Hand-over after the visit to the steering-set supplier

The customer supplies complete steering sets to a large maker of 1/10 electric touring cars. He wants his own low-profile brushless digital steering servo, 20,000 a year. It sits at the top of the middle range. The car maker reopens the price every year, so cost matters a lot, and he wants it spent only where drivers notice.

**Performance at 6 V from the receiver**
- 0.745 N m at stall and 60° in 0.08 s, drawing no more than 18 W.
- That is 39 N on his 19 mm horn, and the output must bear it sideways.
- Full torque for 2 s at a time, and 0.2 N m held without limit.
- 60° each way on ordinary 1 to 2 ms pulses. If the pulses stop, it must let go.
- No more than 0.5° of free play at the horn.

**Fit**
- Four rubber bushes with 4.8 mm necks, on 49.6 × 10 mm, pushed in from the ends.
- Output axis on the centre line, 13.5 mm from the nearer pair of bushes.
- Case, without ears and lead, up to 45 × 24 mm in plan and 30 mm high, 35 mm with the output's end. No more than 19 mm may lie below the mounting ears.
- 50 g at most, lead included.
- Existing horns: 23 teeth, 5.9 mm, M3 screw.
- Lead out at the output end, below the ears, at least 150 mm long. Three-way plug, 2.54 mm pitch, for 0.64 mm square pins.

**Use**
- 0 to 60 °C, track dust, and vibration of 0.04 g²/Hz. Nobody races these in the wet.
- The car's linkage has its own spring link for crashes.
- Club racers change worn gears at the track with small hand tools.

Processes and suppliers are ours to choose.

The designer's answer:

**What the steering asks of the shaft**

60° in 0.08 s is 750°/s, or 125 rpm. With a straight torque-speed line, the most power comes at half speed and half torque: 0.745 × 13.1 / 4 = 2.4 W. That is a small motor running fast. The output sees three loads: 0.745 N m in twist, 39 N sideways at the horn, and the last gear's tooth force.

**A short motor and four meshes**

The motor stands upright at the end away from the output. It is 15 mm across and 13.5 long, rated at 29,000 rpm and 5.5 mN m stalled, with 3 A at 6 V. Laid on its side it would be 1.5 mm taller and need a right-angle mesh, so it stands.

A ratio of 220:1 brings 29,000 rpm down to 132, which leaves 5% for drag. At stall the output needs 0.745 / 220 = 3.4 mN m of the motor's 5.5, so the gears must pass on at least 62%.

Three equal meshes would need 6:1 each. At module 0.4 the last wheel would then have 60 teeth and a pitch diameter of 24 mm, the whole permitted width before any wall. An uneven split can be squeezed in, but with wheels near 20 mm. Four meshes, 10:37, 9:38, 10:38 and 10:37, keep the largest wheel at 15.3 mm and the case 21 mm wide. The price is one more gear and pin.

**Wheels that step down toward the output**

The first wheel lies right under the roof, and each later one lies lower. They overlap in plan, and the pinion under each wheel drives the next one. The output wheel sits in a well whose floor is 1.6 mm below the upper case seam. The body is therefore 26.5 mm high, or 27.2 over the output boss.

**Teeth where the force is**

The last mesh carries 0.745 / 0.0074 = 101 N. It has module 0.4 and a face of 4.8 mm; the others have module 0.3. The output gear is one piece of 7075-T6 with its shaft and spline, turned, broached and hobbed, with hard-anodised teeth. In steel, the wheel's disc alone would weigh about 3.5 g more, over half the margin to 50 g. I estimate 880 MPa on its flanks, and 7075 begins to yield under its coat at about 1.67 × 500 = 840. Before release it needs a wider face or a steel wheel. This is the gear to watch in the wear test.

The three gear pinions and the second and third wheels are 16MnCr5, hobbed and thinly case-hardened to 58 HRC. The wheels press onto stubs of the pinions' own teeth. The first wheel turns at 7,400 rpm but carries only a few newtons, so it is acetal, moulded round its steel pinion. That saves one hobbed wheel and runs quietly. The motor pinion is brass.

**Pins, and the play they cost**

The three gears between motor and output turn on hardened 100Cr6 pins held in the deck and the roof. Brass bushes spread the load of the two hardest-worked pins at the roof, and of the third pin at the deck too.

The last mesh has 0.02 mm of backlash after coating: 0.02 / 7.4 rad = 0.15° at the horn. The third gear's 0.03 mm of play on its pin adds 0.03 / 7.4 rad = 0.23°. With the earlier gears I estimate 0.7°, and 0.9° with the bores at their limit. Bores honed after hardening would tighten this. I size them before hardening, which is cheaper and lets pins and gears go together unsorted, but it misses the 0.5°.

**A shaft between two bearings**

Two 6 × 10 ball bearings sit above and below the output wheel, 12.55 mm apart between their middles. The upper one is sealed and 3 mm wide, the lower one open and 2.5. The horn's 39 N acts 6.3 mm above the upper one and puts 39 × 18.85 / 12.55 = 59 N on it. With the tooth force, each bearing sees about 90 N at worst. Plain bushes would be cheaper, but their wear would show as more play. The neck under the spline is 5.25 mm across with a 3 mm thread inside, and sees 29 MPa in twist at stall.

**Knowing the angle and stopping in time**

A potentiometer stands under the output shaft and reads its true angle, joined by a small keyed acetal coupler. A magnetic sensor would not wear, but needs a magnet and a chip. The potentiometer turns 220° between its own ends. A 2 mm hardened dowel in the output wheel meets two blocks in the top case at 90° each way, so the sensor keeps 20° in hand on each side. Commands end at 60°. At stall the dowel presses with 0.745 / 0.005 = 149 N. The car's spring link takes crashes, so there is no clutch.

**Three moulded layers**

Top case, middle case and bottom cover are injection moulded in PA6-GF30. At 20,000 a year the moulds replace the milling of every seat. An aluminium middle case would carry heat away better, but weighs twice as much for the same walls and needs that milling. The controller limits the current, but whether the poorer cooling is enough stays open.

The middle case is cored from both sides, and its deck separates gears from electronics. The ears belong to the top case, which also holds the upper output bearing. Their slots open to the tips through 3.3 mm throats, which hold the bushes. Lips between the layers locate them and keep dust out.

**Board and lead**

One board lies over the bottom cover. The pins of motor and potentiometer go straight into it, so the lead's cores are the only wires inside. It carries the controller, three half bridges, a current shunt and a thermistor under the motor. After 3 s at stall it cuts the current from 3 A to 1 A, and it opens the bridges when pulses cease. The lead's three 1.4 mm cores leave through a rubber grommet trapped at the lower seam, and a bead of silicone takes the pull off the solder joints.

**Together and apart**

The third pin and its bush go into the empty middle case first. Motor and potentiometer enter from below and are screwed down. The wired board follows and is soldered. Then come the lower bearing, the other pins, the output shaft, the motor's pinion and the three gears from the lowest up, each greased. The top case and cover close it with four screws from below.

With the servo out of the car and its horn off, a racer undoes only those four screws: the top lifts off, then the gears, the highest first. The motor's pinion slides off too. A flat on the shaft drives it, and it has 0.2 mm of play endwise between the flat's lower end and the roof. Changing the motor means unsoldering the board.

**Check against the brief**

The changes required before release to the output wheel, the gears' play and the speed are not yet in the model: it still has the present gears, bores, backlash and motor.

- **Torque, speed and power:** the sizing gives 0.745 N m if the gears reach 62%; to be tested. The 0.08 s holds only at running speed: from rest the rotor's inertia adds 1.3 × 10⁻⁸ × 3,037 / 0.0055 = 0.007 s, so even without drag 60° takes 60 / 792 + 0.007 = 0.083 s: missed. A lower ratio or a quicker motor must be worked out. Stall draws 6 × 3 = 18 W in the motor and 0.1 W in the electronics, just over the limit and the plug's 3 A, so the board must hold the motor slightly below 3 A; to be tested.
- **Horn load:** 39 N is carried by the bearings as worked above, at about 90 N against a static rating of about 220; to be tested.
- **Duty:** 3 s at stall against 2. Held torque is 0.745 × 1/3 = 0.25 N m against 0.2. Both depend on heat; to be tested. At 1 A the winding makes 1² × 2 = 2 W, which warms the case's 50 cm² by about 40 K, while at 60 °C only 30 K is left before the board stops the drive. The heat at 0.2 N m must be worked out, and a motor with less loss chosen if it's too much.
- **Travel and loss of signal:** 60° each way lies well inside the stops: met. Letting go is the controller's task; to be tested.
- **Free play:** missed, at an estimated 0.7 to 0.9° against 0.5°. The sensor sits on the output, so the controller still sees the true angle. Before release, the bores of the second and third gears must be honed after hardening and pressing, and the output gears sorted by tooth thickness to suit each case; both add cost. Honing alone can't do it: those bores give 0.23° at the last mesh and 0.16° at the one before, so 0.3° of the 0.7° stays, and a third pin 0.02 mm out of place adds 0.1° and the output shaft's 0.01 mm of play in its bearings 0.08°, which leaves the gears nothing to run in. The play that keeps the worst case within 0.5° must still be worked out.
- **Size:** 40.5 × 21 mm against 45 × 24, 27.2 high against 30, 31 to the spline's end against 35, 16.5 below the ears against 19: met.
- **Mass:** 44 g estimated against 50; to be weighed.
- **Mount, output position, horn, lead's exit and plug:** 4.8 mm slots on 49.6 × 10 mm, the output 24.8 − 11.3 = 13.5 mm from the nearer pair, 23 teeth on 5.9 mm with M3, the lead at the output end 12.5 mm below the ears, three ways of 2.54 mm pitch for 0.64 mm pins: met. The lead's length is met too: as packed, its 5.6 turns of 9.4 mm mean diameter are already 166 mm.
- **Dust, temperature and vibration:** to be tested. The upper bearing lies behind a gap of about 0.15 mm round the shaft, and an open one would let dust through to the gears. So it is a sealed one, which is 3 mm wide instead of 2.5; the extra 0.5 mm goes downward, where 1.5 mm is left above the stop pin, as a higher boss would rub on the horn. Its drag has to be tested.
- **Gear change:** met for the three gears on pins, with one screwdriver, and for the output gear, whose spare is supplied with its stop pin and coupler pressed in; once these gears are sorted, it must also come in the size that suits the case. Met for the motor's pinion too, which slides off its flatted shaft by hand; a pressed one couldn't be changed at the track. The wear of that fit has to be tested.
- **Cost:** not costed; quotes are needed before release. The hobbed steel gears and the motor are the places to look at in the yearly price talks.

design.py (build123d, millimetres) builds the pieces and their assembly, and ends with product, the parts list, where each made piece names the folder of its shop programs. Its other words: bodies: what moves as one, the first standing still; joins: how the copies of a body hold; joints: a tree, each at 0 in the pose drawn; stops: copies that meet at the end of a range; couples: gears, screws, belts and cables; cables: drawn only; order: each copy with the way it comes from, and how far; show: about six seconds of the product at work; stands: false if it is held, hung or bolted down; mounted: what a wall, door or bench holds; in_place: wound, tied or threaded where it sits; yearly: how many are made in a year; spec: the ratings, loads, sizes and flows of such a product; drives: what moves each axis; tools: tool points with their payload; tolerances: datums, sizes and fits that matter, by piece. Part 1 of 2:

FILE: design.py
"""Low-profile brushless digital steering servo: 0.745 N m and 0.08 s for 60 degrees at 6 V."""
import functools
import math

from build123d import *


# Case
LENGTH, WIDTH, HEIGHT = 40.5, 21, 26.5
CORNER_R = 1.8
DRAFT = 0.5
LOWER_SEAM, UPPER_SEAM = 3.3, 15
SEAM_CHAMFER = 0.15
EDGE_R, BASE_EDGE_R = 0.25, 0.8
LEAD_SHOULDER, FAR_SHOULDER = 22, 23.8
ROOF_FAR_X, ROOF_LEAD_X, ROOF_CORNER_R, SLOPE_FOOT_R = -14.3, 11.2, 1.5, 0.3
FAR_SLOPE_X, LEAD_SLOPE_X = -16.6, 15.1
WALL, ROOF, BODY_WALL, DECK, FLOOR, COVE_R = 1.1, 1.2, 1.3, 1.2, 1, 0.4
LIP_HEIGHT, LIP_WALL, LIP_PLAY, DECK_LIP_PLAY = 0.7, 0.8, 0.05, 0.03
RIB, LEAD_IN, BORE_EDGE = 1, 0.3, 0.15
DECK_LIP_X0, DECK_LIP_X1, DECK_LIP_Y, COVER_LIP_X, END_LIP_Y = -4.5, 14.8, 3.9, 12.5, 4.4
LOW_DECK = 13.4  # the last mesh lies in a well under the upper seam

# Ears: the standard servo mount, four grommet slots on 49.6 x 10
EAR_SPAN, EAR_UNDER, EAR_TOP = 54.8, 16.5, 19.2
EAR_CORNER_R, EAR_COVE_R, EAR_RAMP, EAR_RAMP_ANGLE = 1.5, 1.6, 0.5, 30
SLOT_X, SLOT_Y, SLOT_D, THROAT = 24.8, 5, 4.8, 3.3
EAR_RIB_WIDTH, EAR_RIB_HEIGHT, EAR_RIB_R = 2.4, 0.4, 0.9

# Bosses and label on the roof
OUTPUT_X, MOTOR_X = 11.3, -10.5
RING_D, RING_TOP = 12.9, 27
DISC_D, DISC_TOP = 11.2, 27.2
STEP_D, STEP_FOOT_D, STEP_TOP = 14.9, 15.7, 25
BOSS_HEIGHT = 0.5
END_BOSS_D, END_BOSS_TOP_D = 4.1, 3.6
PIN_BOSS_D, PIN_BOSS_TOP_D = 3.9, 3
LABEL_X0, LABEL_X1, LABEL_Y0, LABEL_Y1 = -13.1, 10.1, -9.1, 1.3
LABEL_STEP_X, LABEL_STEP_Y = -7.9, -2.4
LABEL_RING_R, LABEL_CORNER_R = 7.4, 1
LABEL_THICK, LABEL_MARGIN = 0.15, 0.1

# Gear train, from the motor on: module, pinion's teeth, wheel's teeth, profile shift; 220 : 1 in all
MESH_A = (0.3, 10, 37, 0.4)
MESH_B = (0.3, 9, 38, 0.45)
MESH_C = (0.3, 10, 38, 0.4)
MESH_F = (0.4, 10, 37, 0.4)
# Backlash is all taken off the wheels, so that the pinions keep their tips; the output gear's hard coat fills 0.025 of its own
BACKLASH, MOULDED_BACKLASH, OUTPUT_BACKLASH = 0.03, 0.06, 0.045
A_ANGLE, C_ANGLE = 31.5, 158.5  # pin A as seen from the motor, pin C from the output
TIP_ROOM = 0.15
STUB_DEPTH, STUB_PRESS = 0.35, 0.02  # a pinion's teeth are turned down to stubs that key it in its wheel
WHEEL_B_BORE, WHEEL_C_BORE, WHEEL_BORE_EDGE = 2.8, 3.65, 0.1  # drilled before broaching, so that the hole's teeth clear the fillets between the stubs
HUB_D, HUB_A_D, THRUST_COLLAR = 2.3, 2.1, 0.2  # the collar keeps the teeth's ends off the seat
GREASE_D, GREASE_PLAY = 3, 0.1

# Heights of the gears, which step down from the motor to the output
SEAT_A, SEAT_B, SEAT_C, ROOF_SEAT = 20.9, 18.4, 13.35, 24.55
END_PLAY, END_FLOAT = 0.05, 0.2  # room under and over each gear
WHEEL_A_Z, WHEEL_A_FACE = 22.6, 1.6
WHEEL_B_Z, WHEEL_B_FACE = 21.15, 1.1
WHEEL_C_Z, WHEEL_C_FACE = 18.8, 2
WHEEL_F_Z, WHEEL_F_FACE = 13.65, 4.8
MOTOR_PINION_Z, MOTOR_PINION_FACE = 22.4, 2.4

# Pins and bushes
BORE_A, BORE = 1.2, 1.5
PIN_A_D, PIN_D = BORE_A - 0.04, BORE - 0.01
# The play of gears B and C leaves room for the quench and for their pressed wheels, which close the bores.
GEAR_BORE = PIN_D + 0.03
PIN_PRESS, PIN_CHAMFER, ROOF_PLAY = 0.012, 0.2, 0.03
PIN_A_FOOT, PIN_B_FOOT, PIN_TOP = 18.4, 14.9, 25.55
PIN_SEAT_D, SEAT_POSITION = 3.4, 0.04
BUSH_D, BUSH_LENGTH, BUSH_PROUD, BUSH_PRESS, BUSH_BOSS_D = 3, 1.1, 0.1, 0.03, 4.8  # the bushes are knurled
DECK_BUSH_LENGTH, DECK_BUSH_BORE, BUSH_CHAMFER = 2.6, 1.45, 0.2  # pin C is pressed through the deck's bush

# Output shaft: the 23-tooth V serration of 5.9 that servo horns fit, with an M3 horn screw
SPLINE_D, SPLINE_ROOT_D, SPLINE_TEETH, SPLINE_LAND, SPLINE_ROOT_LAND = 5.9, 5.3, 23, 0.12, 0.1
SPLINE_FOOT, SPLINE_TOP, SPLINE_NECK = 27.8, 31, 0.5  # the teeth run out into a neck
HORN_THREAD, HORN_CORE_D, HORN_SINK_D = 3, 2.5, 3.4
HORN_DEPTH, HORN_DRILL_DEPTH = 5.5, 7.5
SHAFT_D, SHAFT_HOLE_D, SHAFT_CHAMFER = 6.7, 6.3, 0.3
BEARING, UPPER_BEARING_Z, LOWER_BEARING_Z = (6, 10, 2.5), 23.2, 10.9  # both MR106, the lower one open
SEALED_WIDTH = 3  # the upper one is sealed against dust, and so wider
SEAT_WALL, SEAT_PRESS, JOURNAL_PLAY, RING_EDGE = 1.1, 0.05, 0.01, 0.1  # the bearings stay in the cases and the shaft slides in
STOP_ANGLE, STOP_RADIUS, STOP_PIN_D, STOP_PIN_LENGTH = 90, 5, 2, 8  # hardened dowel ISO 8734, flush with the wheel's underside
STOP_HOLE_D, STOP_PIN_EDGE, BEARING_WAY = 1.98, 0.3, 0.15
STOP_RIB, STOP_CRADLE, STOP_RIB_Y, STOP_CORE_Y, STOP_RIB_FOOT, STOP_ROOM_D = 2.8, 0.5, 4.3, 6.6, 18.9, 13.3
JOURNAL_END, SOCKET_D, SOCKET_DEPTH, SOCKET_DRILL_DEPTH = 11.1, 4, 6, 6.5
KEY_WIDTH, KEY_R = 1.2, 2.3  # the socket's one keyway points at the stop pin, and so sets the sensor's middle

MOTOR_D, MOTOR_LENGTH, MOTOR_FACE = 15, 13.5, 17.4
MOTOR_SHAFT_D, MOTOR_FLAT, PINION_PLAY = 1.5, 0.45, 0.02  # one flat, that far from the axis; the pinion slides on and rests on the flat's lower end
MOTOR_PILOT_D, MOTOR_PILOT_HEIGHT, PILOT_PLAY = 6, 1, 0.03
MOTOR_SCREW_Y, MOTOR_SCREW_D, MOTOR_SCREW_LENGTH = 5.2, 1.6, 3
MOTOR_PIN_R, MOTOR_PIN_LENGTH = 5.6, 1.9
PHASE_ANGLES, HALL_ANGLES = (-36, 0, 36), (128, 154, 180, 206, 232)
PHASE_PIN_D, SIGNAL_PIN_D = 0.7, 0.5
CAN_WALL, FLANGE, END_CAP = 0.4, 2, 1.5
STATOR_BORE, WINDING_BORE, MAGNET_D = 11, 7.6, 7
STACK_TOP, STACK, WINDING_HEAD, HALL_BOARD, HALL_SENSOR = -3, 7.6, 0.8, 0.5, 1.2
ROTOR_BEARING = (MOTOR_SHAFT_D, 4, 1.2)
TOWER_D, POCKET_PLAY = 16.9, 0.2
PARTITION_X, PARTITION_FOOT = 4.2, 5

POT_SIDE, POT_HEIGHT, POT_FACE, POT_DECK = 10, 4, 9.8, 9.95  # it seats on its ears, clear of the deck
POT_PILOT_D, POT_PILOT_HEIGHT = 4, 1
POT_SHAFT_D, POT_FLAT, POT_SHAFT_TOP, POT_WIPER = 1.8, 0.5, 12.7, 1.4  # one flat, that far from the axis
POT_SCREW_Y, POT_EAR, POT_EAR_TOP, POT_BOSS_D = 6.9, 0.8, 7.9, 3.3
POT_SCREW_D, POT_SCREW_LENGTH = 1.6, 5
POT_PIN_PITCH, POT_TONGUE_WIDTH = 2, 6
# Coupler: a keyed plug with a closed sleeve, which holds the sensor's shaft between two crush ribs and a land
COUPLER_PRESS, COUPLER_PLUG, SLEEVE_D, SLEEVE_PLAY = 0.07, 1.5, 3.7, 0.1
CRUSH, CRUSH_RIB_R, CRUSH_RIB_X = 0.05, 0.25, 0.5

# Case screws: their heads lie in the cover's open corners
SCREW_X, SCREW_Y, HEAD_ROOM_D, CORNER_STEP, HEAD_SEAT = 17.5, 7.8, 4.2, 1.1, 1.8
SCREW_D, SCREW_LENGTH, SCREW_CLEAR_D, PILOT_SHARE, PILOT_FLOOR, POST_D, LEDGE_D = 2, 19, 2.2, 0.8, 0.9, 3.8, 5.8

# Board and pad
BOARD_LENGTH, BOARD_WIDTH, BOARD_THICK, BOARD_Z = 35.5, 16, 0.8, 2.7
BOARD_POST_D, BOARD_NOTCH_X, BOARD_NOTCH_Y, BOARD_CORNER_R = 4.5, 15.2, -1, 0.6
BOARD_RIB_X, BOARD_RIB_Y, BOARD_PLAY = 14, 7.3, 0.15  # it is soldered while it lies on four ribs; the cover's ledges stay just clear
LEAD_PAD_X, LEAD_PAD_Y, LEAD_PAD_PITCH, LEAD_HOLE_D = 12.6, -3.4, 2, 0.9
SENSOR_PAD_X, SENSOR_HOLE_D, LEAD_ROOM = 2.9, 0.9, 0.3
BEAD_LENGTH, BEAD_WIDTH, BEAD_HEIGHT, BEAD_R = 3, 6.6, 1.8, 0.7
PAD_LENGTH, PAD_WIDTH, PAD_THICK, PAD_CORNER_R = 28, 16, 0.5, 1.5

# Lead, grommet and plug: a three-way servo plug of 2.54 pitch for 0.64 square pins
CORE_D = 1.4
LEAD_Y, LEAD_Z = -3.8, 4
GROMMET_WIDTH, GROMMET_HEIGHT, GROMMET_END, GROMMET_R = 5.2, 2.8, 24.8, 0.5
GROMMET_SEAM = 0.2
GROMMET_FLANGE, GROMMET_SQUEEZE, GROMMET_STOP_WIDTH = 0.8, 0.15, 2
COIL_R, COIL_TURNS = 4.7, 5.625
COIL = [(26.3, -3.9, 8.3), (27.7, 1.5, 7.9), (29.5, 3.2, 5.5), (29.4, 7.6, 5.4), (29.6, 11.9, 5.5), (29.5, 14.6, 5), (28, 18.6, 5.5),
        (28.8, 21.1, 4.8), (27, 25.3, 5.5), (27.8, 28.4, 4.8), (25.7, 32.9, 5.5), (26.5, 35, 5), (24.4, 37.9, 5.5)]  # its middle at each half turn
PLUG_AT, PLUG_ANGLE = (25.2, 44.2, 0), 34.5
PLUG_PITCH, PLUG_PIN = 2.54, 0.64
PLUG_LENGTH, PLUG_WIDTH, PLUG_HEIGHT, PLUG_CHAMFER = 13.5, 7.8, 2.6, 0.6
PLUG_COLLAR_LENGTH, PLUG_COLLAR_WIDTH, PLUG_COLLAR_UNDER, PLUG_COLLAR_OVER = 4.2, 8.7, 0.45, 0.15
PLUG_WINDOW_X, PLUG_WINDOW, PLUG_LATCH_X, PLUG_CAVITY = 6.8, 1.8, 3.7, 1.7
PLUG_SLIT, PLUG_FRONT_WALL, PLUG_CRIMP_X = 0.25, 0.6, 1.2

UP = (Align.CENTER, Align.CENTER, Align.MIN)
DOWN = (Align.CENTER, Align.CENTER, Align.MAX)


def toward(centre, distance, angle):
    return (centre[0] + distance * math.cos(math.radians(angle)), centre[1] + distance * math.sin(math.radians(angle)))


def bearing_of(a, b):
    return math.degrees(math.atan2(b[1] - a[1], b[0] - a[0]))


def centre_distance(mesh):
    return mesh[0] * (mesh[1] + mesh[2]) / 2


def pinion_of(mesh):
    return mesh[0], mesh[1], mesh[3]


def wheel_of(mesh):
    return mesh[0], mesh[2], -mesh[3]


def tip_d(module, count, shift):
    return module * (count + 2 + 2 * shift)


def root_d(module, count, shift):
    return module * (count - 2.5 + 2 * shift)


def stub_d(mesh):
    return root_d(*pinion_of(mesh)) + 2 * STUB_DEPTH


def third_corner(a, from_a, b, from_b):
    """The point on the right of a to b that lies at these distances from both."""
    base = math.dist(a, b)
    return toward(a, from_a, bearing_of(a, b) - math.degrees(math.acos((from_a**2 + base**2 - from_b**2) / (2 * from_a * base))))


def meshed(wheel_turn, wheel_at, pinion_at, mesh):
    """The turn at which a pinion has a gap on its wheel's tooth."""
    line = bearing_of(wheel_at, pinion_at)
    return (line + 180 + 180 / mesh[1] - (wheel_turn - line) * mesh[2] / mesh[1]) % (360 / mesh[1])


MOTOR_AT, OUTPUT_AT = (MOTOR_X, 0), (OUTPUT_X, 0)
A_AT = toward(MOTOR_AT, centre_distance(MESH_A), A_ANGLE)
C_AT = toward(OUTPUT_AT, centre_distance(MESH_F), C_ANGLE)
B_AT = third_corner(A_AT, centre_distance(MESH_B), C_AT, centre_distance(MESH_C))
SCREWS = [(sx * SCREW_X, sy * SCREW_Y) for sx in (-1, 1) for sy in (-1, 1)]
MOTOR_SCREWS = [(MOTOR_X, side * MOTOR_SCREW_Y) for side in (-1, 1)]
POT_SCREWS = [(OUTPUT_X, side * POT_SCREW_Y) for side in (-1, 1)]
PHASE_PINS = [toward(MOTOR_AT, MOTOR_PIN_R, angle) for angle in PHASE_ANGLES]
HALL_PINS = [toward(MOTOR_AT, MOTOR_PIN_R, angle) for angle in HALL_ANGLES]
LEAD_PADS = [(LEAD_PAD_X, LEAD_PAD_Y + k * LEAD_PAD_PITCH) for k in (-1, 0, 1)]
SENSOR_PADS = [(SENSOR_PAD_X, k * POT_PIN_PITCH) for k in (-1, 0, 1)]
CEILING, HIGH_DECK, BOARD_TOP = HEIGHT - ROOF, MOTOR_FACE + DECK, BOARD_Z + BOARD_THICK
SHAFT_SHOULDER = UPPER_BEARING_Z - END_FLOAT
PIN_C_FOOT, PIN_TAIL_Z = SEAT_C - DECK_BUSH_LENGTH - PIN_CHAMFER, MOTOR_FACE - MOTOR_LENGTH - MOTOR_PIN_LENGTH
INNER_END = LENGTH / 2 - BODY_WALL
NOTCH_BOTTOM, NOTCH_TOP = LEAD_Z - GROMMET_HEIGHT / 2 + GROMMET_SQUEEZE, LEAD_Z + GROMMET_HEIGHT / 2 - GROMMET_SQUEEZE
GROMMET_X = INNER_END - GROMMET_FLANGE - END_PLAY
PLUG_AXIS = PLUG_COLLAR_UNDER + PLUG_HEIGHT / 2
# Each pinion's length up to its wheel, its stubs and its whole length
PINION_A, PINION_B, PINION_C = ((z - seat - END_PLAY, face, ROOF_SEAT - END_FLOAT - seat - END_PLAY)
                                for seat, z, face in ((SEAT_A, WHEEL_A_Z, WHEEL_A_FACE), (SEAT_B, WHEEL_B_Z, WHEEL_B_FACE), (SEAT_C, WHEEL_C_Z, WHEEL_C_FACE)))


def level(z):
    return Plane.XY.offset(z)


def lean(z):
    """How far the draft has drawn the walls in from the lower seam."""
    return abs(z - LOWER_SEAM) * math.tan(math.radians(DRAFT))


def case_outline(z, inset=0.0):
    inset += lean(z)
    with BuildSketch(level(z)) as outline:
        RectangleRounded(LENGTH - 2 * inset, WIDTH - 2 * inset, max(CORNER_R - inset, 0.3))
    return outline.sketch


def circles(z, places, d):
    with BuildSketch(level(z)) as rounds:
        with Locations(*places):
            Circle(d / 2)
    return rounds.sketch


def strips(z, *boxes):
    """Rectangles, each as x0, x1, y0, y1."""
    with BuildSketch(level(z)) as bars:
        for x0, x1, y0, y1 in boxes:
            with Locations(((x0 + x1) / 2, (y0 + y1) / 2)):
                Rectangle(abs(x1 - x0), abs(y1 - y0))
    return bars.sketch


def teeth(z, module, count, shift, backlash=0.0, outside=None):
    """A spur gear of 20 degrees with a tooth on +x, whole or turned down to a smaller outside."""
    angle, pitch_r = math.radians(20), module * count / 2
    base_r, root_r, tip_r = pitch_r * math.cos(angle), root_d(module, count, shift) / 2, tip_d(module, count, shift) / 2
    thickness = module * (math.pi / 2 + 2 * shift * math.tan(angle)) - backlash
    start_r, step = max(base_r, root_r), 360 / count

    def half(r):
        roll = math.acos(min(base_r / r, 1))
        return math.degrees(thickness / (2 * pitch_r) + math.tan(angle) - angle - math.tan(roll) + roll)

    def at(r, turn):
        return toward((0, 0), r, turn)

    with BuildSketch(level(z)) as gear:
        with BuildLine():
            for turn in (k * step for k in range(count)):
                for side in (-1, 1):
                    if start_r > root_r:
                        Line(at(root_r, turn + side * half(start_r)), at(start_r, turn + side * half(start_r)))
                    ThreePointArc(*(at(r, turn + side * half(r)) for r in (start_r, (start_r + tip_r) / 2, tip_r)))
                ThreePointArc(*(at(tip_r, turn + side * half(tip_r)) for side in (-1, 0, 1)))
                ThreePointArc(at(root_r, turn + half(start_r)), at(root_r, turn + step / 2), at(root_r, turn + step - half(start_r)))
        make_face()
        if outside:
            Circle(outside / 2, mode=Mode.INTERSECT)
    return gear.sketch


def label_outline(z, margin=0.0):
    with BuildSketch(level(z)) as label:
        with Locations((LABEL_X0 - margin, LABEL_Y0 - margin)):
            RectangleRounded(LABEL_X1 - LABEL_X0 + 2 * margin, LABEL_Y1 - LABEL_Y0 + 2 * margin, LABEL_CORNER_R + margin, align=Align.MIN)
        with Locations((LABEL_STEP_X - margin, LABEL_STEP_Y + margin)):
            RectangleRounded(12, 12, -LABEL_STEP_Y - margin, align=(Align.MAX, Align.MIN), mode=Mode.SUBTRACT)
        with Locations(OUTPUT_AT):
            Circle(LABEL_RING_R - margin, mode=Mode.SUBTRACT)
    return label.sketch


def side_profile(*corners):
    with BuildSketch(Plane.XZ) as profile:
        Polygon(*corners, align=None)
    return profile.sketch


def lead_in(at, z, d, way, size=LEAD_IN):
    """The chamfer at a hole's mouth; way is 1 where the hole goes up from z."""
    return Solid.make_cone(d / 2 + size, d / 2, size, Plane((*at, z), z_dir=(0, 0, way)))


@functools.cache
def top_case_skin():
    """The top case's outside, as one solid."""
    foot = LEAD_SHOULDER - EDGE_R
    far_foot_x = FAR_SLOPE_X - (FAR_SHOULDER - foot) * (ROOF_FAR_X - FAR_SLOPE_X) / (HEIGHT - FAR_SHOULDER)
    lead_foot_x = LEAD_SLOPE_X + EDGE_R * (LEAD_SLOPE_X - ROOF_LEAD_X) / (HEIGHT - LEAD_SHOULDER)
    ramp_x, tip_x = LENGTH / 2 - lean(EAR_TOP) + EAR_RAMP, EAR_SPAN / 2
    run = EAR_RAMP + CORNER_R
    rise = run * math.tan(math.radians(EAR_RAMP_ANGLE))
    half = [(ramp_x - run, EAR_UNDER - rise), (ramp_x, EAR_UNDER), (tip_x + 1, EAR_UNDER), (tip_x + 1, EAR_TOP), (ramp_x, EAR_TOP), (ramp_x - run, EAR_TOP + rise)]
    with BuildPart() as ears:
        with BuildSketch(Plane.XZ) as section:
            Polygon(*half, *[(-x, z) for x, z in reversed(half)], align=None)
            fillet([v for v in section.vertices() if abs(abs(v.X) - ramp_x) < 0.01], EAR_COVE_R)
        extrude(amount=WIDTH / 2, both=True)
        with BuildSketch(level(UPPER_SEAM)):
            RectangleRounded(EAR_SPAN, WIDTH - 2 * lean(UPPER_SEAM), EAR_CORNER_R)
        extrude(amount=LEAD_SHOULDER - UPPER_SEAM, taper=DRAFT, mode=Mode.INTERSECT)
        with BuildSketch(level(EAR_TOP)):
            RectangleRounded(EAR_SPAN - EAR_RIB_HEIGHT, EAR_RIB_WIDTH, EAR_RIB_R)
        extrude(amount=EAR_RIB_HEIGHT)
        with BuildSketch(level(UPPER_SEAM)):
            with GridLocations(2 * SLOT_X, 2 * SLOT_Y, 2, 2):
                Circle(SLOT_D / 2)
            with GridLocations(2 * tip_x, 2 * SLOT_Y, 2, 2):
                Rectangle(2 * (tip_x - SLOT_X), THROAT)
        extrude(amount=LEAD_SHOULDER - UPPER_SEAM, mode=Mode.SUBTRACT)
    with BuildPart() as skin:
        extrude(case_outline(UPPER_SEAM), FAR_SHOULDER - UPPER_SEAM, taper=DRAFT)
        fillet(skin.faces().sort_by(Axis.Z)[-1].edges(), EDGE_R)
        extrude(strips(foot, (0, LENGTH, -WIDTH, WIDTH)), HEIGHT, mode=Mode.SUBTRACT)
        with BuildPart() as shoulder:
            extrude(case_outline(UPPER_SEAM), LEAD_SHOULDER - UPPER_SEAM, taper=DRAFT)
            fillet(shoulder.faces().sort_by(Axis.Z)[-1].edges(), EDGE_R)
        for z, x0, x1, r in ((foot, far_foot_x, lead_foot_x, SLOPE_FOOT_R), (HEIGHT, ROOF_FAR_X, ROOF_LEAD_X, ROOF_CORNER_R)):
            with BuildSketch(level(z)):
                with Locations(((x0 + x1) / 2, 0)):
                    RectangleRounded(x1 - x0, WIDTH - 2 * lean(z), r)
        loft(ruled=True)
        fillet(skin.faces().sort_by(Axis.Z)[-1].edges(), EDGE_R)
        chamfer(skin.faces().sort_by(Axis.Z)[0].edges(), SEAM_CHAMFER)
        add(ears)
        with Locations((*OUTPUT_AT, LEAD_SHOULDER)):
            Cone(STEP_FOOT_D / 2, STEP_D / 2, STEP_TOP - LEAD_SHOULDER, align=UP)
        extrude(circles(STEP_TOP, [OUTPUT_AT], RING_D), RING_TOP - STEP_TOP, taper=1)
        fillet(skin.faces().sort_by(Axis.Z)[-1].edges(), EDGE_R)
        extrude(circles(RING_TOP, [OUTPUT_AT], DISC_D), DISC_TOP - RING_TOP)
        for at, foot, top in ((MOTOR_AT, END_BOSS_D, END_BOSS_TOP_D), (A_AT, PIN_BOSS_D, PIN_BOSS_TOP_D)):
            with Locations((*at, HEIGHT)):
                Cone(foot / 2, top / 2, BOSS_HEIGHT, align=UP)
        extrude(label_outline(HEIGHT, LABEL_MARGIN), -LABEL_THICK, mode=Mode.SUBTRACT)
    return skin.part


@functools.cache
def gear_room():
    """The room under the roof, with the posts, bosses and stops standing in it."""
    inset = WALL / 2
    section = side_profile((-LENGTH, UPPER_SEAM), (LENGTH, UPPER_SEAM), (LENGTH, LEAD_SHOULDER - WALL), (LEAD_SLOPE_X - inset, LEAD_SHOULDER - WALL), (ROOF_LEAD_X - inset, CEILING),
                           (ROOF_FAR_X + inset, CEILING), (FAR_SLOPE_X + inset, FAR_SHOULDER - WALL), (-LENGTH, FAR_SHOULDER - WALL))
    stop_x = OUTPUT_X - STOP_PIN_D / 2
    with BuildPart() as room:
        extrude(case_outline(UPPER_SEAM, WALL), CEILING - UPPER_SEAM, taper=DRAFT)
        extrude(section, WIDTH, both=True, mode=Mode.INTERSECT)
        extrude(circles(UPPER_SEAM, [OUTPUT_AT], STOP_ROOM_D), UPPER_BEARING_Z - UPPER_SEAM, taper=DRAFT)
        extrude(circles(UPPER_BEARING_Z, [OUTPUT_AT], BEARING[1] + 2 * SEAT_WALL), HEIGHT - UPPER_BEARING_Z, mode=Mode.SUBTRACT)
        add(lead_in(OUTPUT_AT, UPPER_BEARING_Z, BEARING[1] - SEAT_PRESS, 1))
        # Two stops that grow from wall and roof and let the bearing pass, each cored out and with a cradle for the pin
        with BuildSketch(level(STOP_RIB_FOOT)):
            add(strips(0, *[(stop_x - STOP_RIB, stop_x + STOP_CRADLE, side * STOP_RIB_Y, side * WIDTH / 2) for side in (-1, 1)]))
            with Locations(OUTPUT_AT):
                Circle((BEARING[1] + BEARING_WAY) / 2, mode=Mode.SUBTRACT)
        extrude(amount=CEILING - STOP_RIB_FOOT, taper=-DRAFT, mode=Mode.SUBTRACT)
        wall_y = WIDTH / 2 - WALL - lean(STOP_RIB_FOOT)
        cores = [(stop_x - STOP_RIB + RIB, stop_x + STOP_CRADLE - RIB, side * STOP_CORE_Y, side * wall_y) for side in (-1, 1)]
        extrude(strips(STOP_RIB_FOOT, *cores), CEILING - STOP_RIB_FOOT, taper=DRAFT)
        extrude(circles(WHEEL_F_Z, [toward(OUTPUT_AT, STOP_RADIUS, side * STOP_ANGLE) for side in (-1, 1)], STOP_PIN_D), STOP_PIN_LENGTH + 2 * END_FLOAT)
        for at, mesh, top in ((A_AT, MESH_A, WHEEL_A_Z + WHEEL_A_FACE), (C_AT, MESH_C, WHEEL_C_Z + WHEEL_C_FACE), (OUTPUT_AT, MESH_F, WHEEL_F_Z + WHEEL_F_FACE)):
            rise = top + 2 * END_FLOAT - UPPER_SEAM
            extrude(circles(UPPER_SEAM, [at], tip_d(*wheel_of(mesh)) + 2 * (TIP_ROOM + rise * math.tan(math.radians(DRAFT)))), rise, taper=DRAFT)
        extrude(circles(UPPER_SEAM, SCREWS, POST_D), CEILING - UPPER_SEAM, taper=-DRAFT, mode=Mode.SUBTRACT)
        extrude(circles(ROOF_SEAT, [A_AT], PIN_SEAT_D), HEIGHT - ROOF_SEAT, mode=Mode.SUBTRACT)
        extrude(circles(ROOF_SEAT + BUSH_PROUD, [B_AT, C_AT], BUSH_BOSS_D), HEIGHT - ROOF_SEAT, mode=Mode.SUBTRACT)
    return room.part


@functools.cache
def make_top_case():
    seat_top = UPPER_BEARING_Z + SEALED_WIDTH
    with BuildPart() as case:
        add(top_case_skin())
        add(gear_room(), mode=Mode.SUBTRACT)
        # Bearing seat, relieved over the inner ring
        extrude(circles(UPPER_BEARING_Z, [OUTPUT_AT], BEARING[1] - SEAT_PRESS), seat_top - UPPER_BEARING_Z, mode=Mode.SUBTRACT)
        extrude(circles(seat_top, [OUTPUT_AT], sum(BEARING[:2]) / 2), TIP_ROOM, mode=Mode.SUBTRACT)
        extrude(circles(seat_top, [OUTPUT_AT], SHAFT_HOLE_D), DISC_TOP - seat_top, mode=Mode.SUBTRACT)
        # Seats of the gear pins, and the recess that keeps the motor's pinion on its shaft
        extrude(circles(ROOF_SEAT, [A_AT], PIN_A_D + ROOF_PLAY), PIN_TOP + 2 * TIP_ROOM - ROOF_SEAT, mode=Mode.SUBTRACT)
        add(lead_in(A_AT, ROOF_SEAT, PIN_A_D + ROOF_PLAY, 1, BORE_EDGE), mode=Mode.SUBTRACT)
        for at in (B_AT, C_AT):
            extrude(circles(ROOF_SEAT, [at], BUSH_D - BUSH_PRESS), BUSH_LENGTH, mode=Mode.SUBTRACT)
            add(lead_in(at, ROOF_SEAT + BUSH_PROUD, BUSH_D - BUSH_PRESS, 1, BUSH_CHAMFER), mode=Mode.SUBTRACT)
        extrude(circles(CEILING, [MOTOR_AT], END_BOSS_TOP_D - WALL), BOSS_HEIGHT, mode=Mode.SUBTRACT)
        # Pilot holes of the case screws
        for x, y in SCREWS:
            extrude(circles(UPPER_SEAM, [(x, y)], PILOT_SHARE * SCREW_D), (LEAD_SHOULDER if x > 0 else FAR_SHOULDER) - PILOT_FLOOR - UPPER_SEAM, mode=Mode.SUBTRACT)
            add(lead_in((x, y), UPPER_SEAM, PILOT_SHARE * SCREW_D, 1), mode=Mode.SUBTRACT)
    return case.part


@functools.cache
def drive_room():
    """The room under the gear deck, with the posts, bosses and ribs standing in it."""
    under, pocket_d, web_x = UPPER_SEAM - DECK, MOTOR_D + POCKET_PLAY, MOTOR_X + PARTITION_X
    with BuildPart() as room:
        extrude(case_outline(LOWER_SEAM, BODY_WALL), under - LOWER_SEAM, taper=DRAFT)
        fillet(room.faces().sort_by(Axis.Z)[-1].edges(), COVE_R)
        extrude(strips(LOW_DECK - DECK, (web_x + RIB / 2, LENGTH, -WIDTH, WIDTH)), HEIGHT, mode=Mode.SUBTRACT)
        extrude(circles(LOWER_SEAM, SCREWS, POST_D), under - LOWER_SEAM, taper=-DRAFT, mode=Mode.SUBTRACT)
        with BuildSketch(level(PARTITION_FOOT)):
            with Locations(MOTOR_AT):
                Circle(pocket_d / 2 + RIB)
            with Locations((web_x, 0)):
                Rectangle(LENGTH, WIDTH, align=(Align.MIN, Align.CENTER), mode=Mode.INTERSECT)
                Rectangle(RIB, WIDTH, align=(Align.MIN, Align.CENTER))
        extrude(amount=under - PARTITION_FOOT, taper=-DRAFT, mode=Mode.SUBTRACT)
        with Locations((*MOTOR_AT, MOTOR_FACE)):
            Cone(pocket_d / 2 + lean(MOTOR_FACE) - lean(PARTITION_FOOT), pocket_d / 2, MOTOR_FACE - PARTITION_FOOT, align=DOWN)
        extrude(circles(POT_DECK, [OUTPUT_AT], BEARING[1] + 2 * RIB), under - POT_DECK, mode=Mode.SUBTRACT)
        extrude(circles(PIN_C_FOOT - LIP_WALL, [C_AT], BUSH_BOSS_D), under - PIN_C_FOOT + LIP_WALL, mode=Mode.SUBTRACT)
        extrude(circles(POT_EAR_TOP, POT_SCREWS, POT_BOSS_D), under - POT_EAR_TOP, taper=-DRAFT, mode=Mode.SUBTRACT)
        ties = [(OUTPUT_X - RIB / 2, OUTPUT_X + RIB / 2, side * POT_SCREW_Y, side * WIDTH / 2) for side in (-1, 1)]
        extrude(strips(POT_EAR_TOP, *ties), under - POT_EAR_TOP, taper=-DRAFT, mode=Mode.SUBTRACT)
        ribs = [(x - RIB / 2, x + RIB / 2, side * BOARD_RIB_Y, side * WIDTH / 2) for x in (-BOARD_RIB_X, BOARD_RIB_X) for side in (-1, 1)]
        extrude(strips(BOARD_TOP, *ribs), under - BOARD_TOP, taper=-DRAFT, mode=Mode.SUBTRACT)
        # The rib that reaches over the grommet's flange and down behind it
        rib_foot = LEAD_Z + CORE_D / 2 + TIP_ROOM
        extrude(strips(rib_foot, (GROMMET_X - END_PLAY - RIB, LENGTH / 2, LEAD_Y - RIB / 2, LEAD_Y + RIB / 2)), under - rib_foot, taper=-DRAFT, mode=Mode.SUBTRACT)
    return room.part


def lead_notch(z):
    return strips(z, (GROMMET_X - END_PLAY, LENGTH, LEAD_Y - GROMMET_WIDTH / 2, LEAD_Y + GROMMET_WIDTH / 2))


@functools.cache
def make_middle_case():
    side_y, end_x = (size / 2 - lean(UPPER_SEAM) - WALL - DECK_LIP_PLAY - LIP_WALL for size in (WIDTH, LENGTH))
    with BuildPart() as case:
        extrude(case_outline(LOWER_SEAM), UPPER_SEAM - LOWER_SEAM, taper=DRAFT)
        chamfer(case.edges().group_by(Axis.Z)[0] + case.edges().group_by(Axis.Z)[-1], SEAM_CHAMFER)
        # The lip that sets the top case, the well of the last mesh, and the deck's bosses
        with BuildPart() as lip:
            extrude(case_outline(UPPER_SEAM, WALL + DECK_LIP_PLAY), LIP_HEIGHT)
            chamfer(lip.faces().sort_by(Axis.Z)[-1].edges(), LEAD_IN)
            corners = [(sx * DECK_LIP_X1, sx * LENGTH, sy * (END_LIP_Y + RIB), sy * WIDTH) for sx in (-1, 1) for sy in (-1, 1)]
            extrude(strips(UPPER_SEAM, (DECK_LIP_X0, end_x, -side_y, side_y), (0, LENGTH, -DECK_LIP_Y, DECK_LIP_Y), *corners), LIP_HEIGHT, mode=Mode.SUBTRACT)
        with BuildSketch(level(LOW_DECK)):
            add(strips(0, (DECK_LIP_X0, DECK_LIP_X1, -side_y, side_y)))
            with Locations(OUTPUT_AT):
                Circle(tip_d(*wheel_of(MESH_F)) / 2 + TIP_ROOM)
        extrude(amount=UPPER_SEAM - LOW_DECK, mode=Mode.SUBTRACT)
        extrude(circles(LOW_DECK, [MOTOR_AT], TOWER_D), HIGH_DECK - LOW_DECK, taper=DRAFT)
        extrude(circles(LOW_DECK, [B_AT], PIN_SEAT_D), SEAT_B - LOW_DECK, taper=DRAFT)
        extrude(circles(LOW_DECK, [A_AT], PIN_SEAT_D), SEAT_A - LOW_DECK, taper=DRAFT)
        for at, gear in ((C_AT, wheel_of(MESH_C)), (B_AT, pinion_of(MESH_C))):
            extrude(circles(SEAT_B, [at], tip_d(*gear) + 2 * TIP_ROOM), SEAT_A - SEAT_B, mode=Mode.SUBTRACT)
        extrude(circles(SEAT_C - BUSH_PROUD, [C_AT], tip_d(*pinion_of(MESH_F)) + 2 * TIP_ROOM), LOW_DECK - SEAT_C + BUSH_PROUD, mode=Mode.SUBTRACT)
        add(drive_room(), mode=Mode.SUBTRACT)
        # Bearing seat, relieved under the inner ring, and the sensor's pilot, which one core pin forms
        extrude(circles(LOWER_BEARING_Z, [OUTPUT_AT], BEARING[1] - SEAT_PRESS), BEARING[2], mode=Mode.SUBTRACT)
        add(lead_in(OUTPUT_AT, LOW_DECK, BEARING[1] - SEAT_PRESS, -1), mode=Mode.SUBTRACT)
        extrude(circles(LOWER_BEARING_Z, [OUTPUT_AT], sum(BEARING[:2]) / 2), -TIP_ROOM, mode=Mode.SUBTRACT)
        extrude(circles(POT_DECK, [OUTPUT_AT], POT_PILOT_D + PILOT_PLAY), LOWER_BEARING_Z - POT_DECK, mode=Mode.SUBTRACT)
        extrude(circles(POT_EAR_TOP, POT_SCREWS, PILOT_SHARE * POT_SCREW_D), LOW_DECK - LIP_WALL - POT_EAR_TOP, mode=Mode.SUBTRACT)
        # Seats of the gear pins
        for at, d, foot, seat in ((A_AT, PIN_A_D, PIN_A_FOOT, SEAT_A), (B_AT, PIN_D, PIN_B_FOOT, SEAT_B)):
            extrude(circles(foot, [at], d - PIN_PRESS), seat - foot, mode=Mode.SUBTRACT)
            add(lead_in(at, seat, d - PIN_PRESS, -1, BORE_EDGE), mode=Mode.SUBTRACT)
        extrude(circles(PIN_C_FOOT, [C_AT], BORE + POCKET_PLAY), SEAT_C - PIN_C_FOOT, mode=Mode.SUBTRACT)
        extrude(circles(SEAT_C, [C_AT], BUSH_D - BUSH_PRESS), -DECK_BUSH_LENGTH, mode=Mode.SUBTRACT)
        add(lead_in(C_AT, SEAT_C - BUSH_PROUD, BUSH_D - BUSH_PRESS, -1), mode=Mode.SUBTRACT)
        # The motor's pilot and the screw holes
        extrude(circles(MOTOR_FACE, [MOTOR_AT], MOTOR_PILOT_D + PILOT_PLAY), DECK, mode=Mode.SUBTRACT)
        add(lead_in(MOTOR_AT, MOTOR_FACE, MOTOR_PILOT_D + PILOT_PLAY, 1), mode=Mode.SUBTRACT)
        extrude(circles(MOTOR_FACE, MOTOR_SCREWS, MOTOR_SCREW_D + SCREW_CLEAR_D - SCREW_D), DECK, mode=Mode.SUBTRACT)
        extrude(circles(LOWER_SEAM, SCREWS, SCREW_CLEAR_D), UPPER_SEAM - LOWER_SEAM, mode=Mode.SUBTRACT)
        # The lead's notch, and the slot between wall and rib that traps the grommet's flange
        extrude(lead_notch(LOWER_SEAM), NOTCH_TOP - LOWER_SEAM, mode=Mode.SUBTRACT)
        flange = (GROMMET_X - END_PLAY, INNER_END - lean(NOTCH_TOP) - LIP_PLAY, LEAD_Y - GROMMET_WIDTH / 2, LEAD_Y + GROMMET_WIDTH / 2)
        extrude(strips(NOTCH_TOP, flange), GROMMET_FLANGE + 2 * GROMMET_SQUEEZE, mode=Mode.SUBTRACT)
    return case.part


def head_rooms(z, d):
    """Round each case screw, and open to the corner."""
    with BuildSketch(level(z)) as rooms:
        for x, y in SCREWS:
            with Locations((x + math.copysign((WIDTH - d) / 2, x), y + math.copysign((WIDTH - d) / 2, y))):
                RectangleRounded(WIDTH, WIDTH, d / 2)
    return rooms.sketch


@functools.cache
def make_bottom_cover():
    with BuildPart() as cover:
        extrude(case_outline(LOWER_SEAM), -LOWER_SEAM, taper=DRAFT)
        fillet(cover.faces().sort_by(Axis.Z)[0].edges(), BASE_EDGE_R)
        chamfer(cover.faces().sort_by(Axis.Z)[-1].edges(), SEAM_CHAMFER)
        extrude(case_outline(LOWER_SEAM, BODY_WALL), FLOOR - LOWER_SEAM, mode=Mode.SUBTRACT)
        # Lips that set the middle case
        side_y, end_x = (size / 2 - BODY_WALL for size in (WIDTH, LENGTH))

        def lips(z, play):
            sides = [(-COVER_LIP_X, COVER_LIP_X, side * (side_y - LIP_WALL - LIP_PLAY), side * (side_y - play)) for side in (-1, 1)]
            return strips(z, *sides, (play - end_x, LIP_WALL + LIP_PLAY - end_x, -END_LIP_Y, END_LIP_Y), (end_x - play, end_x - LIP_WALL - LIP_PLAY, RIB / 2, END_LIP_Y))

        extrude(lips(FLOOR, 0), LOWER_SEAM - FLOOR)
        extrude(lips(LOWER_SEAM, LIP_PLAY), LIP_HEIGHT)
        chamfer(cover.edges().group_by(Axis.Z)[-1], EDGE_R)
        # The stop behind the grommet's lower edge, and corner ledges under the board
        stop = (GROMMET_X - END_PLAY - RIB, GROMMET_X - END_PLAY, LEAD_Y - GROMMET_STOP_WIDTH / 2, LEAD_Y + GROMMET_STOP_WIDTH / 2)
        extrude(strips(FLOOR, stop), LEAD_Z - CORE_D / 2 - TIP_ROOM - FLOOR)
        with BuildSketch(level(FLOOR)):
            add(head_rooms(0, LEDGE_D))
            Rectangle(LENGTH - 2 * BODY_WALL, WIDTH - 2 * BODY_WALL, mode=Mode.INTERSECT)
        extrude(amount=BOARD_Z - BOARD_PLAY - FLOOR)
        extrude(circles(BOARD_Z - BOARD_PLAY, SCREWS, POST_D), LOWER_SEAM - BOARD_Z + BOARD_PLAY)
        extrude(head_rooms(0, HEAD_ROOM_D), CORNER_STEP, mode=Mode.SUBTRACT)
        extrude(circles(0, SCREWS, HEAD_ROOM_D), HEAD_SEAT, mode=Mode.SUBTRACT)
        extrude(circles(0, SCREWS, SCREW_CLEAR_D), LOWER_SEAM, mode=Mode.SUBTRACT)
        extrude(lead_notch(NOTCH_BOTTOM), LOWER_SEAM - NOTCH_BOTTOM, mode=Mode.SUBTRACT)
    return cover.part


def make_label():
    with BuildPart() as label:
        extrude(label_outline(0), LABEL_THICK)
    return label.part


def make_pad():
    with BuildPart() as pad:
        with BuildSketch():
            RectangleRounded(PAD_LENGTH, PAD_WIDTH, PAD_CORNER_R)
        extrude(amount=PAD_THICK)
    return pad.part


def make_lead_glue():
    """A bead over the lead's solder joints, which takes the pull off them."""
    with BuildPart() as bead:
        with BuildSketch():
            RectangleRounded(BEAD_LENGTH, BEAD_WIDTH, RIB)
        extrude(amount=BEAD_HEIGHT)
        fillet(bead.faces().sort_by(Axis.Z)[-1].edges(), BEAD_R)
        with BuildSketch(Plane.YZ):
            with GridLocations(LEAD_PAD_PITCH, 0, 3, 1):
                SlotCenterToCenter(CORE_D, CORE_D, rotation=90)
        extrude(amount=BEAD_LENGTH, mode=Mode.SUBTRACT)
    return bead.part


def make_grommet():
    """Along x from the flange's inner face, about the lead's middle."""
    with BuildPart() as grommet:
        with BuildSketch(Plane.YZ):
            RectangleRounded(GROMMET_WIDTH, GROMMET_HEIGHT, GROMMET_R)
        extrude(amount=GROMMET_END - GROMMET_X)
        fillet(grommet.faces().sort_by(Axis.X)[-1].edges(), EDGE_R)
        outside = LENGTH / 2 + EDGE_R - GROMMET_X
        extrude(strips(0, (outside, GROMMET_END - GROMMET_X - EDGE_R, -(GROMMET_WIDTH + GROMMET_SEAM) / 2, (GROMMET_WIDTH + GROMMET_SEAM) / 2)), GROMMET_SEAM, both=True)
        with BuildSketch(Plane.YZ):  # the flange behind the wall
            with Locations((-GROMMET_WIDTH / 2, -GROMMET_HEIGHT / 2)):
                RectangleRounded(GROMMET_WIDTH + GROMMET_FLANGE, GROMMET_HEIGHT + GROMMET_FLANGE, GROMMET_R, align=Align.MIN)
        extrude(amount=GROMMET_FLANGE)
        with BuildSketch(Plane.YZ):
            SlotCenterToCenter(2 * CORE_D, CORE_D)
        extrude(amount=GROMMET_END - GROMMET_X, mode=Mode.SUBTRACT)
    return grommet.part


def output_profile():
    """The output gear's turned outline as radius and height, from the spline down."""
    wheel_r, wheel_top = tip_d(*wheel_of(MESH_F)) / 2, WHEEL_F_Z + WHEEL_F_FACE
    journal_r, edge, neck_z = (BEARING[0] - JOURNAL_PLAY) / 2, SEAM_CHAMFER, SPLINE_FOOT - SPLINE_NECK
    return [(SPLINE_D / 2 - edge, SPLINE_TOP), (SPLINE_D / 2, SPLINE_TOP - edge), (SPLINE_D / 2, neck_z), (journal_r, neck_z - SHAFT_CHAMFER), (journal_r, SHAFT_SHOULDER),
            (SHAFT_D / 2, SHAFT_SHOULDER), (SHAFT_D / 2, wheel_top), (wheel_r, wheel_top), (wheel_r, WHEEL_F_Z), (SHAFT_D / 2, WHEEL_F_Z), (SHAFT_D / 2, LOW_DECK),
            (journal_r, LOW_DECK), (journal_r, JOURNAL_END + SHAFT_CHAMFER), (journal_r - SHAFT_CHAMFER, JOURNAL_END)]


def drill_point(d, angle=140):
    return d / 2 / math.tan(math.radians(angle / 2))


def serration():
    """The corners of the spline's section: straight flanks between a land at each tip and root."""
    step, tip, root = 360 / SPLINE_TEETH, math.degrees(SPLINE_LAND / SPLINE_D), math.degrees(SPLINE_ROOT_LAND / SPLINE_ROOT_D)
    tooth = ((SPLINE_D, -tip), (SPLINE_D, tip), (SPLINE_ROOT_D, step / 2 - root), (SPLINE_ROOT_D, step / 2 + root))
    return [toward((0, 0), d / 2, k * step + turn) for k in range(SPLINE_TEETH) for d, turn in tooth]


def keyed_socket(z):
    with BuildSketch(level(z)) as socket:
        Circle(SOCKET_D / 2)
        Rectangle(KEY_R, KEY_WIDTH, align=(Align.MIN, Align.CENTER))
    return socket.sketch


@functools.cache
def make_output_gear():
    """Gear F, its shaft and the spline in one piece, at their heights in the case."""
    horn_floor, socket_floor, thread_end = SPLINE_TOP - HORN_DRILL_DEPTH, JOURNAL_END + SOCKET_DRILL_DEPTH, SPLINE_TOP - HORN_DEPTH
    socket = [(SOCKET_D / 2 + BORE_EDGE, JOURNAL_END), (SOCKET_D / 2, JOURNAL_END + BORE_EDGE), (SOCKET_D / 2, socket_floor), (0, socket_floor + drill_point(SOCKET_D))]
    horn = [(0, horn_floor - drill_point(HORN_CORE_D)), (HORN_CORE_D / 2, horn_floor), (HORN_CORE_D / 2, thread_end), (HORN_THREAD / 2, thread_end),
            (HORN_THREAD / 2, SPLINE_TOP - (HORN_SINK_D - HORN_THREAD) / 2), (HORN_SINK_D / 2, SPLINE_TOP)]
    with BuildPart() as gear:
        revolve(side_profile(*[p for p in output_profile() if p[0] < SHAFT_D], *socket, *horn), Axis.Z)
        with BuildSketch(level(WHEEL_F_Z)):
            add(teeth(0, *wheel_of(MESH_F), OUTPUT_BACKLASH))
            Circle(BEARING[0] / 2, mode=Mode.SUBTRACT)
        extrude(amount=WHEEL_F_FACE)
        with BuildSketch(level(SPLINE_FOOT)):
            Circle(SHAFT_D / 2)
            Polygon(*serration(), align=None, mode=Mode.SUBTRACT)
        extrude(amount=SPLINE_TOP - SPLINE_FOOT, mode=Mode.SUBTRACT)
        add(sleeve(SHAFT_D, SPLINE_ROOT_D - END_PLAY, SPLINE_FOOT - SPLINE_NECK, SPLINE_FOOT), mode=Mode.SUBTRACT)
        extrude(keyed_socket(JOURNAL_END), SOCKET_DEPTH, mode=Mode.SUBTRACT)
        extrude(circles(WHEEL_F_Z, [(STOP_RADIUS, 0)], STOP_HOLE_D), WHEEL_F_FACE, mode=Mode.SUBTRACT)
    return gear.part


def bore_through(d, length, edge=BORE_EDGE):
    """A bore with a lead-in at each end."""
    with BuildPart() as hole:
        revolve(side_profile((0, 0), (d / 2 + edge, 0), (d / 2, edge), (d / 2, length - edge), (d / 2 + edge, length), (0, length)), Axis.Z)
    return hole.part


def pinion_profile(mesh, lengths, hub_d):
    """The turned outline as radius and height, from the top down: hub, stubs with their lead-in, full teeth, thrust collar."""
    (full, stubs, overall), stub_r, tip_r = lengths, stub_d(mesh) / 2, tip_d(*pinion_of(mesh)) / 2
    return [(hub_d / 2, overall), (hub_d / 2, full + stubs), (stub_r - LEAD_IN, full + stubs), (stub_r, full + stubs - LEAD_IN), (stub_r, full), (tip_r, full),
            (tip_r, THRUST_COLLAR), (hub_d / 2, THRUST_COLLAR), (hub_d / 2, 0)]


def pinion(mesh, lengths, hub_d, bore):
    """Full teeth, stubs for the wheel, and a hub that reaches from seat to seat."""
    full, stubs, overall = lengths
    with BuildPart() as part:
        extrude(teeth(THRUST_COLLAR, *pinion_of(mesh)), full - THRUST_COLLAR)
        with BuildPart():
            extrude(teeth(full, *pinion_of(mesh)), stubs)
            revolve(side_profile((0, full + stubs), *pinion_profile(mesh, lengths, hub_d)[2:5], (0, full)), Axis.Z, mode=Mode.INTERSECT)
        Cylinder(hub_d / 2, overall, align=UP)
        add(bore_through(bore, overall), mode=Mode.SUBTRACT)
    return part.part


def wheel(mesh, face, on, press, backlash, bore=None):
    """The wheel of one mesh, with a toothed hole for the pinion of the next; a pressed wheel's hole is drilled, and countersunk at both ends."""
    with BuildPart() as part:
        extrude(teeth(0, *wheel_of(mesh), backlash), face)
        extrude(teeth(0, *pinion_of(on), outside=stub_d(on) - press), face, mode=Mode.SUBTRACT)
        if bore:
            add(bore_through(bore, face, WHEEL_BORE_EDGE), mode=Mode.SUBTRACT)
    return part.part


@functools.cache
def make_pinion_a():
    return pinion(MESH_B, PINION_A, HUB_A_D, BORE_A)


def make_pinion_b():
    return pinion(MESH_C, PINION_B, HUB_D, GEAR_BORE)


def make_pinion_c():
    return pinion(MESH_F, PINION_C, HUB_D, GEAR_BORE)


def make_wheel_a():
    return wheel(MESH_A, WHEEL_A_FACE, MESH_B, 0, MOULDED_BACKLASH)


def make_wheel_b():
    return wheel(MESH_B, WHEEL_B_FACE, MESH_C, STUB_PRESS, BACKLASH, WHEEL_B_BORE)


def make_wheel_c():
    return wheel(MESH_C, WHEEL_C_FACE, MESH_F, STUB_PRESS, BACKLASH, WHEEL_C_BORE)

def make_motor_pinion():
    """A slip fit on the shaft's flat, with a hub that reaches into the roof's recess."""
    length = CEILING + BOSS_HEIGHT - END_FLOAT - MOTOR_PINION_Z
    with BuildPart() as part:
        extrude(teeth(0, *pinion_of(MESH_A)), MOTOR_PINION_FACE)
        Cylinder(HUB_A_D / 2, length, align=UP)
        with BuildSketch():
            Circle((MOTOR_SHAFT_D + PINION_PLAY) / 2)
            add(strips(0, (-MOTOR_SHAFT_D, MOTOR_SHAFT_D, -MOTOR_SHAFT_D, MOTOR_FLAT + PINION_PLAY / 2)), mode=Mode.INTERSECT)
        extrude(amount=length, mode=Mode.SUBTRACT)
    return part.part


def pin(d, length, edge):
    with BuildPart() as part:
        Cylinder(d / 2, length, align=UP)
        chamfer(part.edges().filter_by(GeomType.CIRCLE), edge)
    return part.part


def make_pin_a():
    return pin(PIN_A_D, PIN_TOP - PIN_A_FOOT, PIN_CHAMFER)


def make_pin_b():
    return pin(PIN_D, PIN_TOP - PIN_B_FOOT, PIN_CHAMFER)


def make_pin_c():
    return pin(PIN_D, PIN_TOP - PIN_C_FOOT, PIN_CHAMFER)


def make_stop_pin():
    return pin(STOP_PIN_D, STOP_PIN_LENGTH, STOP_PIN_EDGE)


def bush(length, bore):
    """Its chamfered top goes in first."""
    with BuildPart() as part:
        Cylinder(BUSH_D / 2, length, align=UP)
        chamfer(part.faces().sort_by(Axis.Z)[-1].edges(), BUSH_CHAMFER)
        add(bore_through(bore, length), mode=Mode.SUBTRACT)
    return part.part


def make_bush():
    return bush(BUSH_LENGTH, BORE)


def make_deck_bush():
    return bush(DECK_BUSH_LENGTH, DECK_BUSH_BORE)


def make_grease():
    return sleeve(GREASE_D, HUB_D + GREASE_PLAY, 0, THRUST_COLLAR)


def make_coupler():
    """Its plug stands on z = 0, and the sleeve hangs from it; the ribs bear on the shaft's flat and the land on its back, each drawn in by what it is crushed."""
    length = SOCKET_DEPTH - COUPLER_PLUG
    with BuildPart() as coupler:
        extrude(circles(0, [(0, 0)], SLEEVE_D), -length, taper=DRAFT)
        with BuildSketch():
            Circle(POT_SHAFT_D / 2 + SLEEVE_PLAY)
            add(strips(0, (-SLEEVE_D, SLEEVE_D, CRUSH - POT_SHAFT_D / 2, POT_FLAT + SLEEVE_PLAY)), mode=Mode.INTERSECT)
        extrude(amount=-length, mode=Mode.SUBTRACT)
        chamfer(coupler.faces().sort_by(Axis.Z)[0].inner_wires()[0].edges(), BORE_EDGE)
        with BuildPart() as ribs:
            extrude(circles(0, [(side * CRUSH_RIB_X, POT_FLAT - CRUSH + CRUSH_RIB_R) for side in (-1, 1)], 2 * CRUSH_RIB_R), BORE_EDGE - length)
            chamfer(ribs.edges().group_by(Axis.Z)[0], BORE_EDGE)
        with BuildPart() as plug:
            Cylinder((SOCKET_D + COUPLER_PRESS) / 2, COUPLER_PLUG, align=UP)
            chamfer(plug.faces().sort_by(Axis.Z)[-1].edges(), LEAD_IN)
        with BuildPart() as key:
            extrude(strips(0, (0, KEY_R - END_PLAY, -KEY_WIDTH / 2, KEY_WIDTH / 2)), COUPLER_PLUG)
            chamfer(key.faces().sort_by(Axis.Z)[-1].edges().filter_by(Axis.X), BORE_EDGE)
    return coupler.part


def board_outline():
    with BuildSketch() as outline:
        Rectangle(BOARD_LENGTH, BOARD_WIDTH)
        with Locations(*SCREWS):
            Circle(BOARD_POST_D / 2, mode=Mode.SUBTRACT)
        with Locations((BOARD_NOTCH_X, BOARD_NOTCH_Y)):
            Rectangle(WIDTH, WIDTH, align=(Align.MIN, Align.MAX), mode=Mode.SUBTRACT)
        fillet(outline.vertices().sort_by_distance((BOARD_NOTCH_X, BOARD_NOTCH_Y))[0], BOARD_CORNER_R)
    return outline.sketch


def make_board():
    with BuildPart() as board:
        extrude(board_outline(), BOARD_THICK)
        for places, d in ((PHASE_PINS, PHASE_PIN_D + LEAD_ROOM), (HALL_PINS, SIGNAL_PIN_D + LEAD_ROOM), (LEAD_PADS, LEAD_HOLE_D), (SENSOR_PADS, SENSOR_HOLE_D)):
            extrude(circles(0, places, d), BOARD_THICK, mode=Mode.SUBTRACT)
    return board.part


def sleeve(outside, bore, z0, z1):
    with BuildPart() as part:
        with BuildSketch(level(z0)):
            Circle(outside / 2)
            Circle(bore / 2, mode=Mode.SUBTRACT)
        extrude(amount=z1 - z0)
    return part.part


def make_inner_ring(width=BEARING[2]):
    bore, outside = BEARING[:2]
    with BuildPart() as ring:
        add(sleeve(bore + 0.28 * (outside - bore), bore, 0, width))
        chamfer(ring.edges().filter_by(GeomType.CIRCLE).group_by(SortBy.RADIUS)[0], RING_EDGE)
    return ring.part


def make_outer_ring(width=BEARING[2]):
    bore, outside = BEARING[:2]
    r0, r1, r2, sunk, edge = (bore + 0.3 * (outside - bore)) / 2, (bore + 0.7 * (outside - bore)) / 2, outside / 2, 0.1 * width, RING_EDGE
    with BuildPart() as ring:
        revolve(side_profile((r0, sunk), (r1, sunk), (r1, 0), (r2 - edge, 0), (r2, edge), (r2, width - edge), (r2 - edge, width), (r1, width), (r1, width - sunk), (r0, width - sunk)), Axis.Z)
    return ring.part


# The motor's parts hang from its mounting face, z = 0.
def make_motor_can():
    """The steel tube with its front flange, which carries pilot, threads and the front bearing."""
    with BuildPart() as can:
        Cylinder(MOTOR_D / 2, MOTOR_LENGTH, align=DOWN)
        Cylinder(MOTOR_PILOT_D / 2, MOTOR_PILOT_HEIGHT, align=UP)
        chamfer(can.edges().filter_by(GeomType.CIRCLE).group_by(Axis.Z)[-1], SEAM_CHAMFER)
        chamfer(can.edges().filter_by(GeomType.CIRCLE).group_by(Axis.Z)[1].sort_by(SortBy.RADIUS)[-1], LEAD_IN)
        extrude(circles(-FLANGE, [(0, 0)], MOTOR_D - 2 * CAN_WALL), FLANGE - MOTOR_LENGTH, mode=Mode.SUBTRACT)
        extrude(circles(-FLANGE, [(0, 0)], ROTOR_BEARING[1] - RIB), FLANGE, mode=Mode.SUBTRACT)
        extrude(circles(MOTOR_PILOT_HEIGHT, [(0, 0)], ROTOR_BEARING[1]), -ROTOR_BEARING[2], mode=Mode.SUBTRACT)
        extrude(circles(0, [(0, y) for _, y in MOTOR_SCREWS], MOTOR_SCREW_D), -FLANGE, mode=Mode.SUBTRACT)
    return can.part


def make_motor_stator():
    """The laminated ring."""
    return sleeve(MOTOR_D - 2 * CAN_WALL, STATOR_BORE, STACK_TOP - STACK, STACK_TOP)


def make_motor_winding():
    """Three phases, slotless, wound as one sleeve."""
    return sleeve(STATOR_BORE, WINDING_BORE, STACK_TOP - STACK - WINDING_HEAD, STACK_TOP + WINDING_HEAD)


def make_motor_end_cap():
    """With the rear bearing's seat, three phase pins and five Hall pins."""
    with BuildPart() as cap:
        extrude(circles(-MOTOR_LENGTH, [(0, 0)], MOTOR_D - 2 * CAN_WALL), END_CAP)
        extrude(circles(END_CAP - MOTOR_LENGTH, [(0, 0)], ROTOR_BEARING[1]), -ROTOR_BEARING[2], mode=Mode.SUBTRACT)
        extrude(circles(-MOTOR_LENGTH, [(0, 0)], ROTOR_BEARING[1] - RIB), END_CAP, mode=Mode.SUBTRACT)
        for angles, d in ((PHASE_ANGLES, PHASE_PIN_D), (HALL_ANGLES, SIGNAL_PIN_D)):
            extrude(circles(-MOTOR_LENGTH, [toward((0, 0), MOTOR_PIN_R, angle) for angle in angles], d), -MOTOR_PIN_LENGTH)
        chamfer(cap.edges().group_by(Axis.Z)[0], BORE_EDGE)
    return cap.part
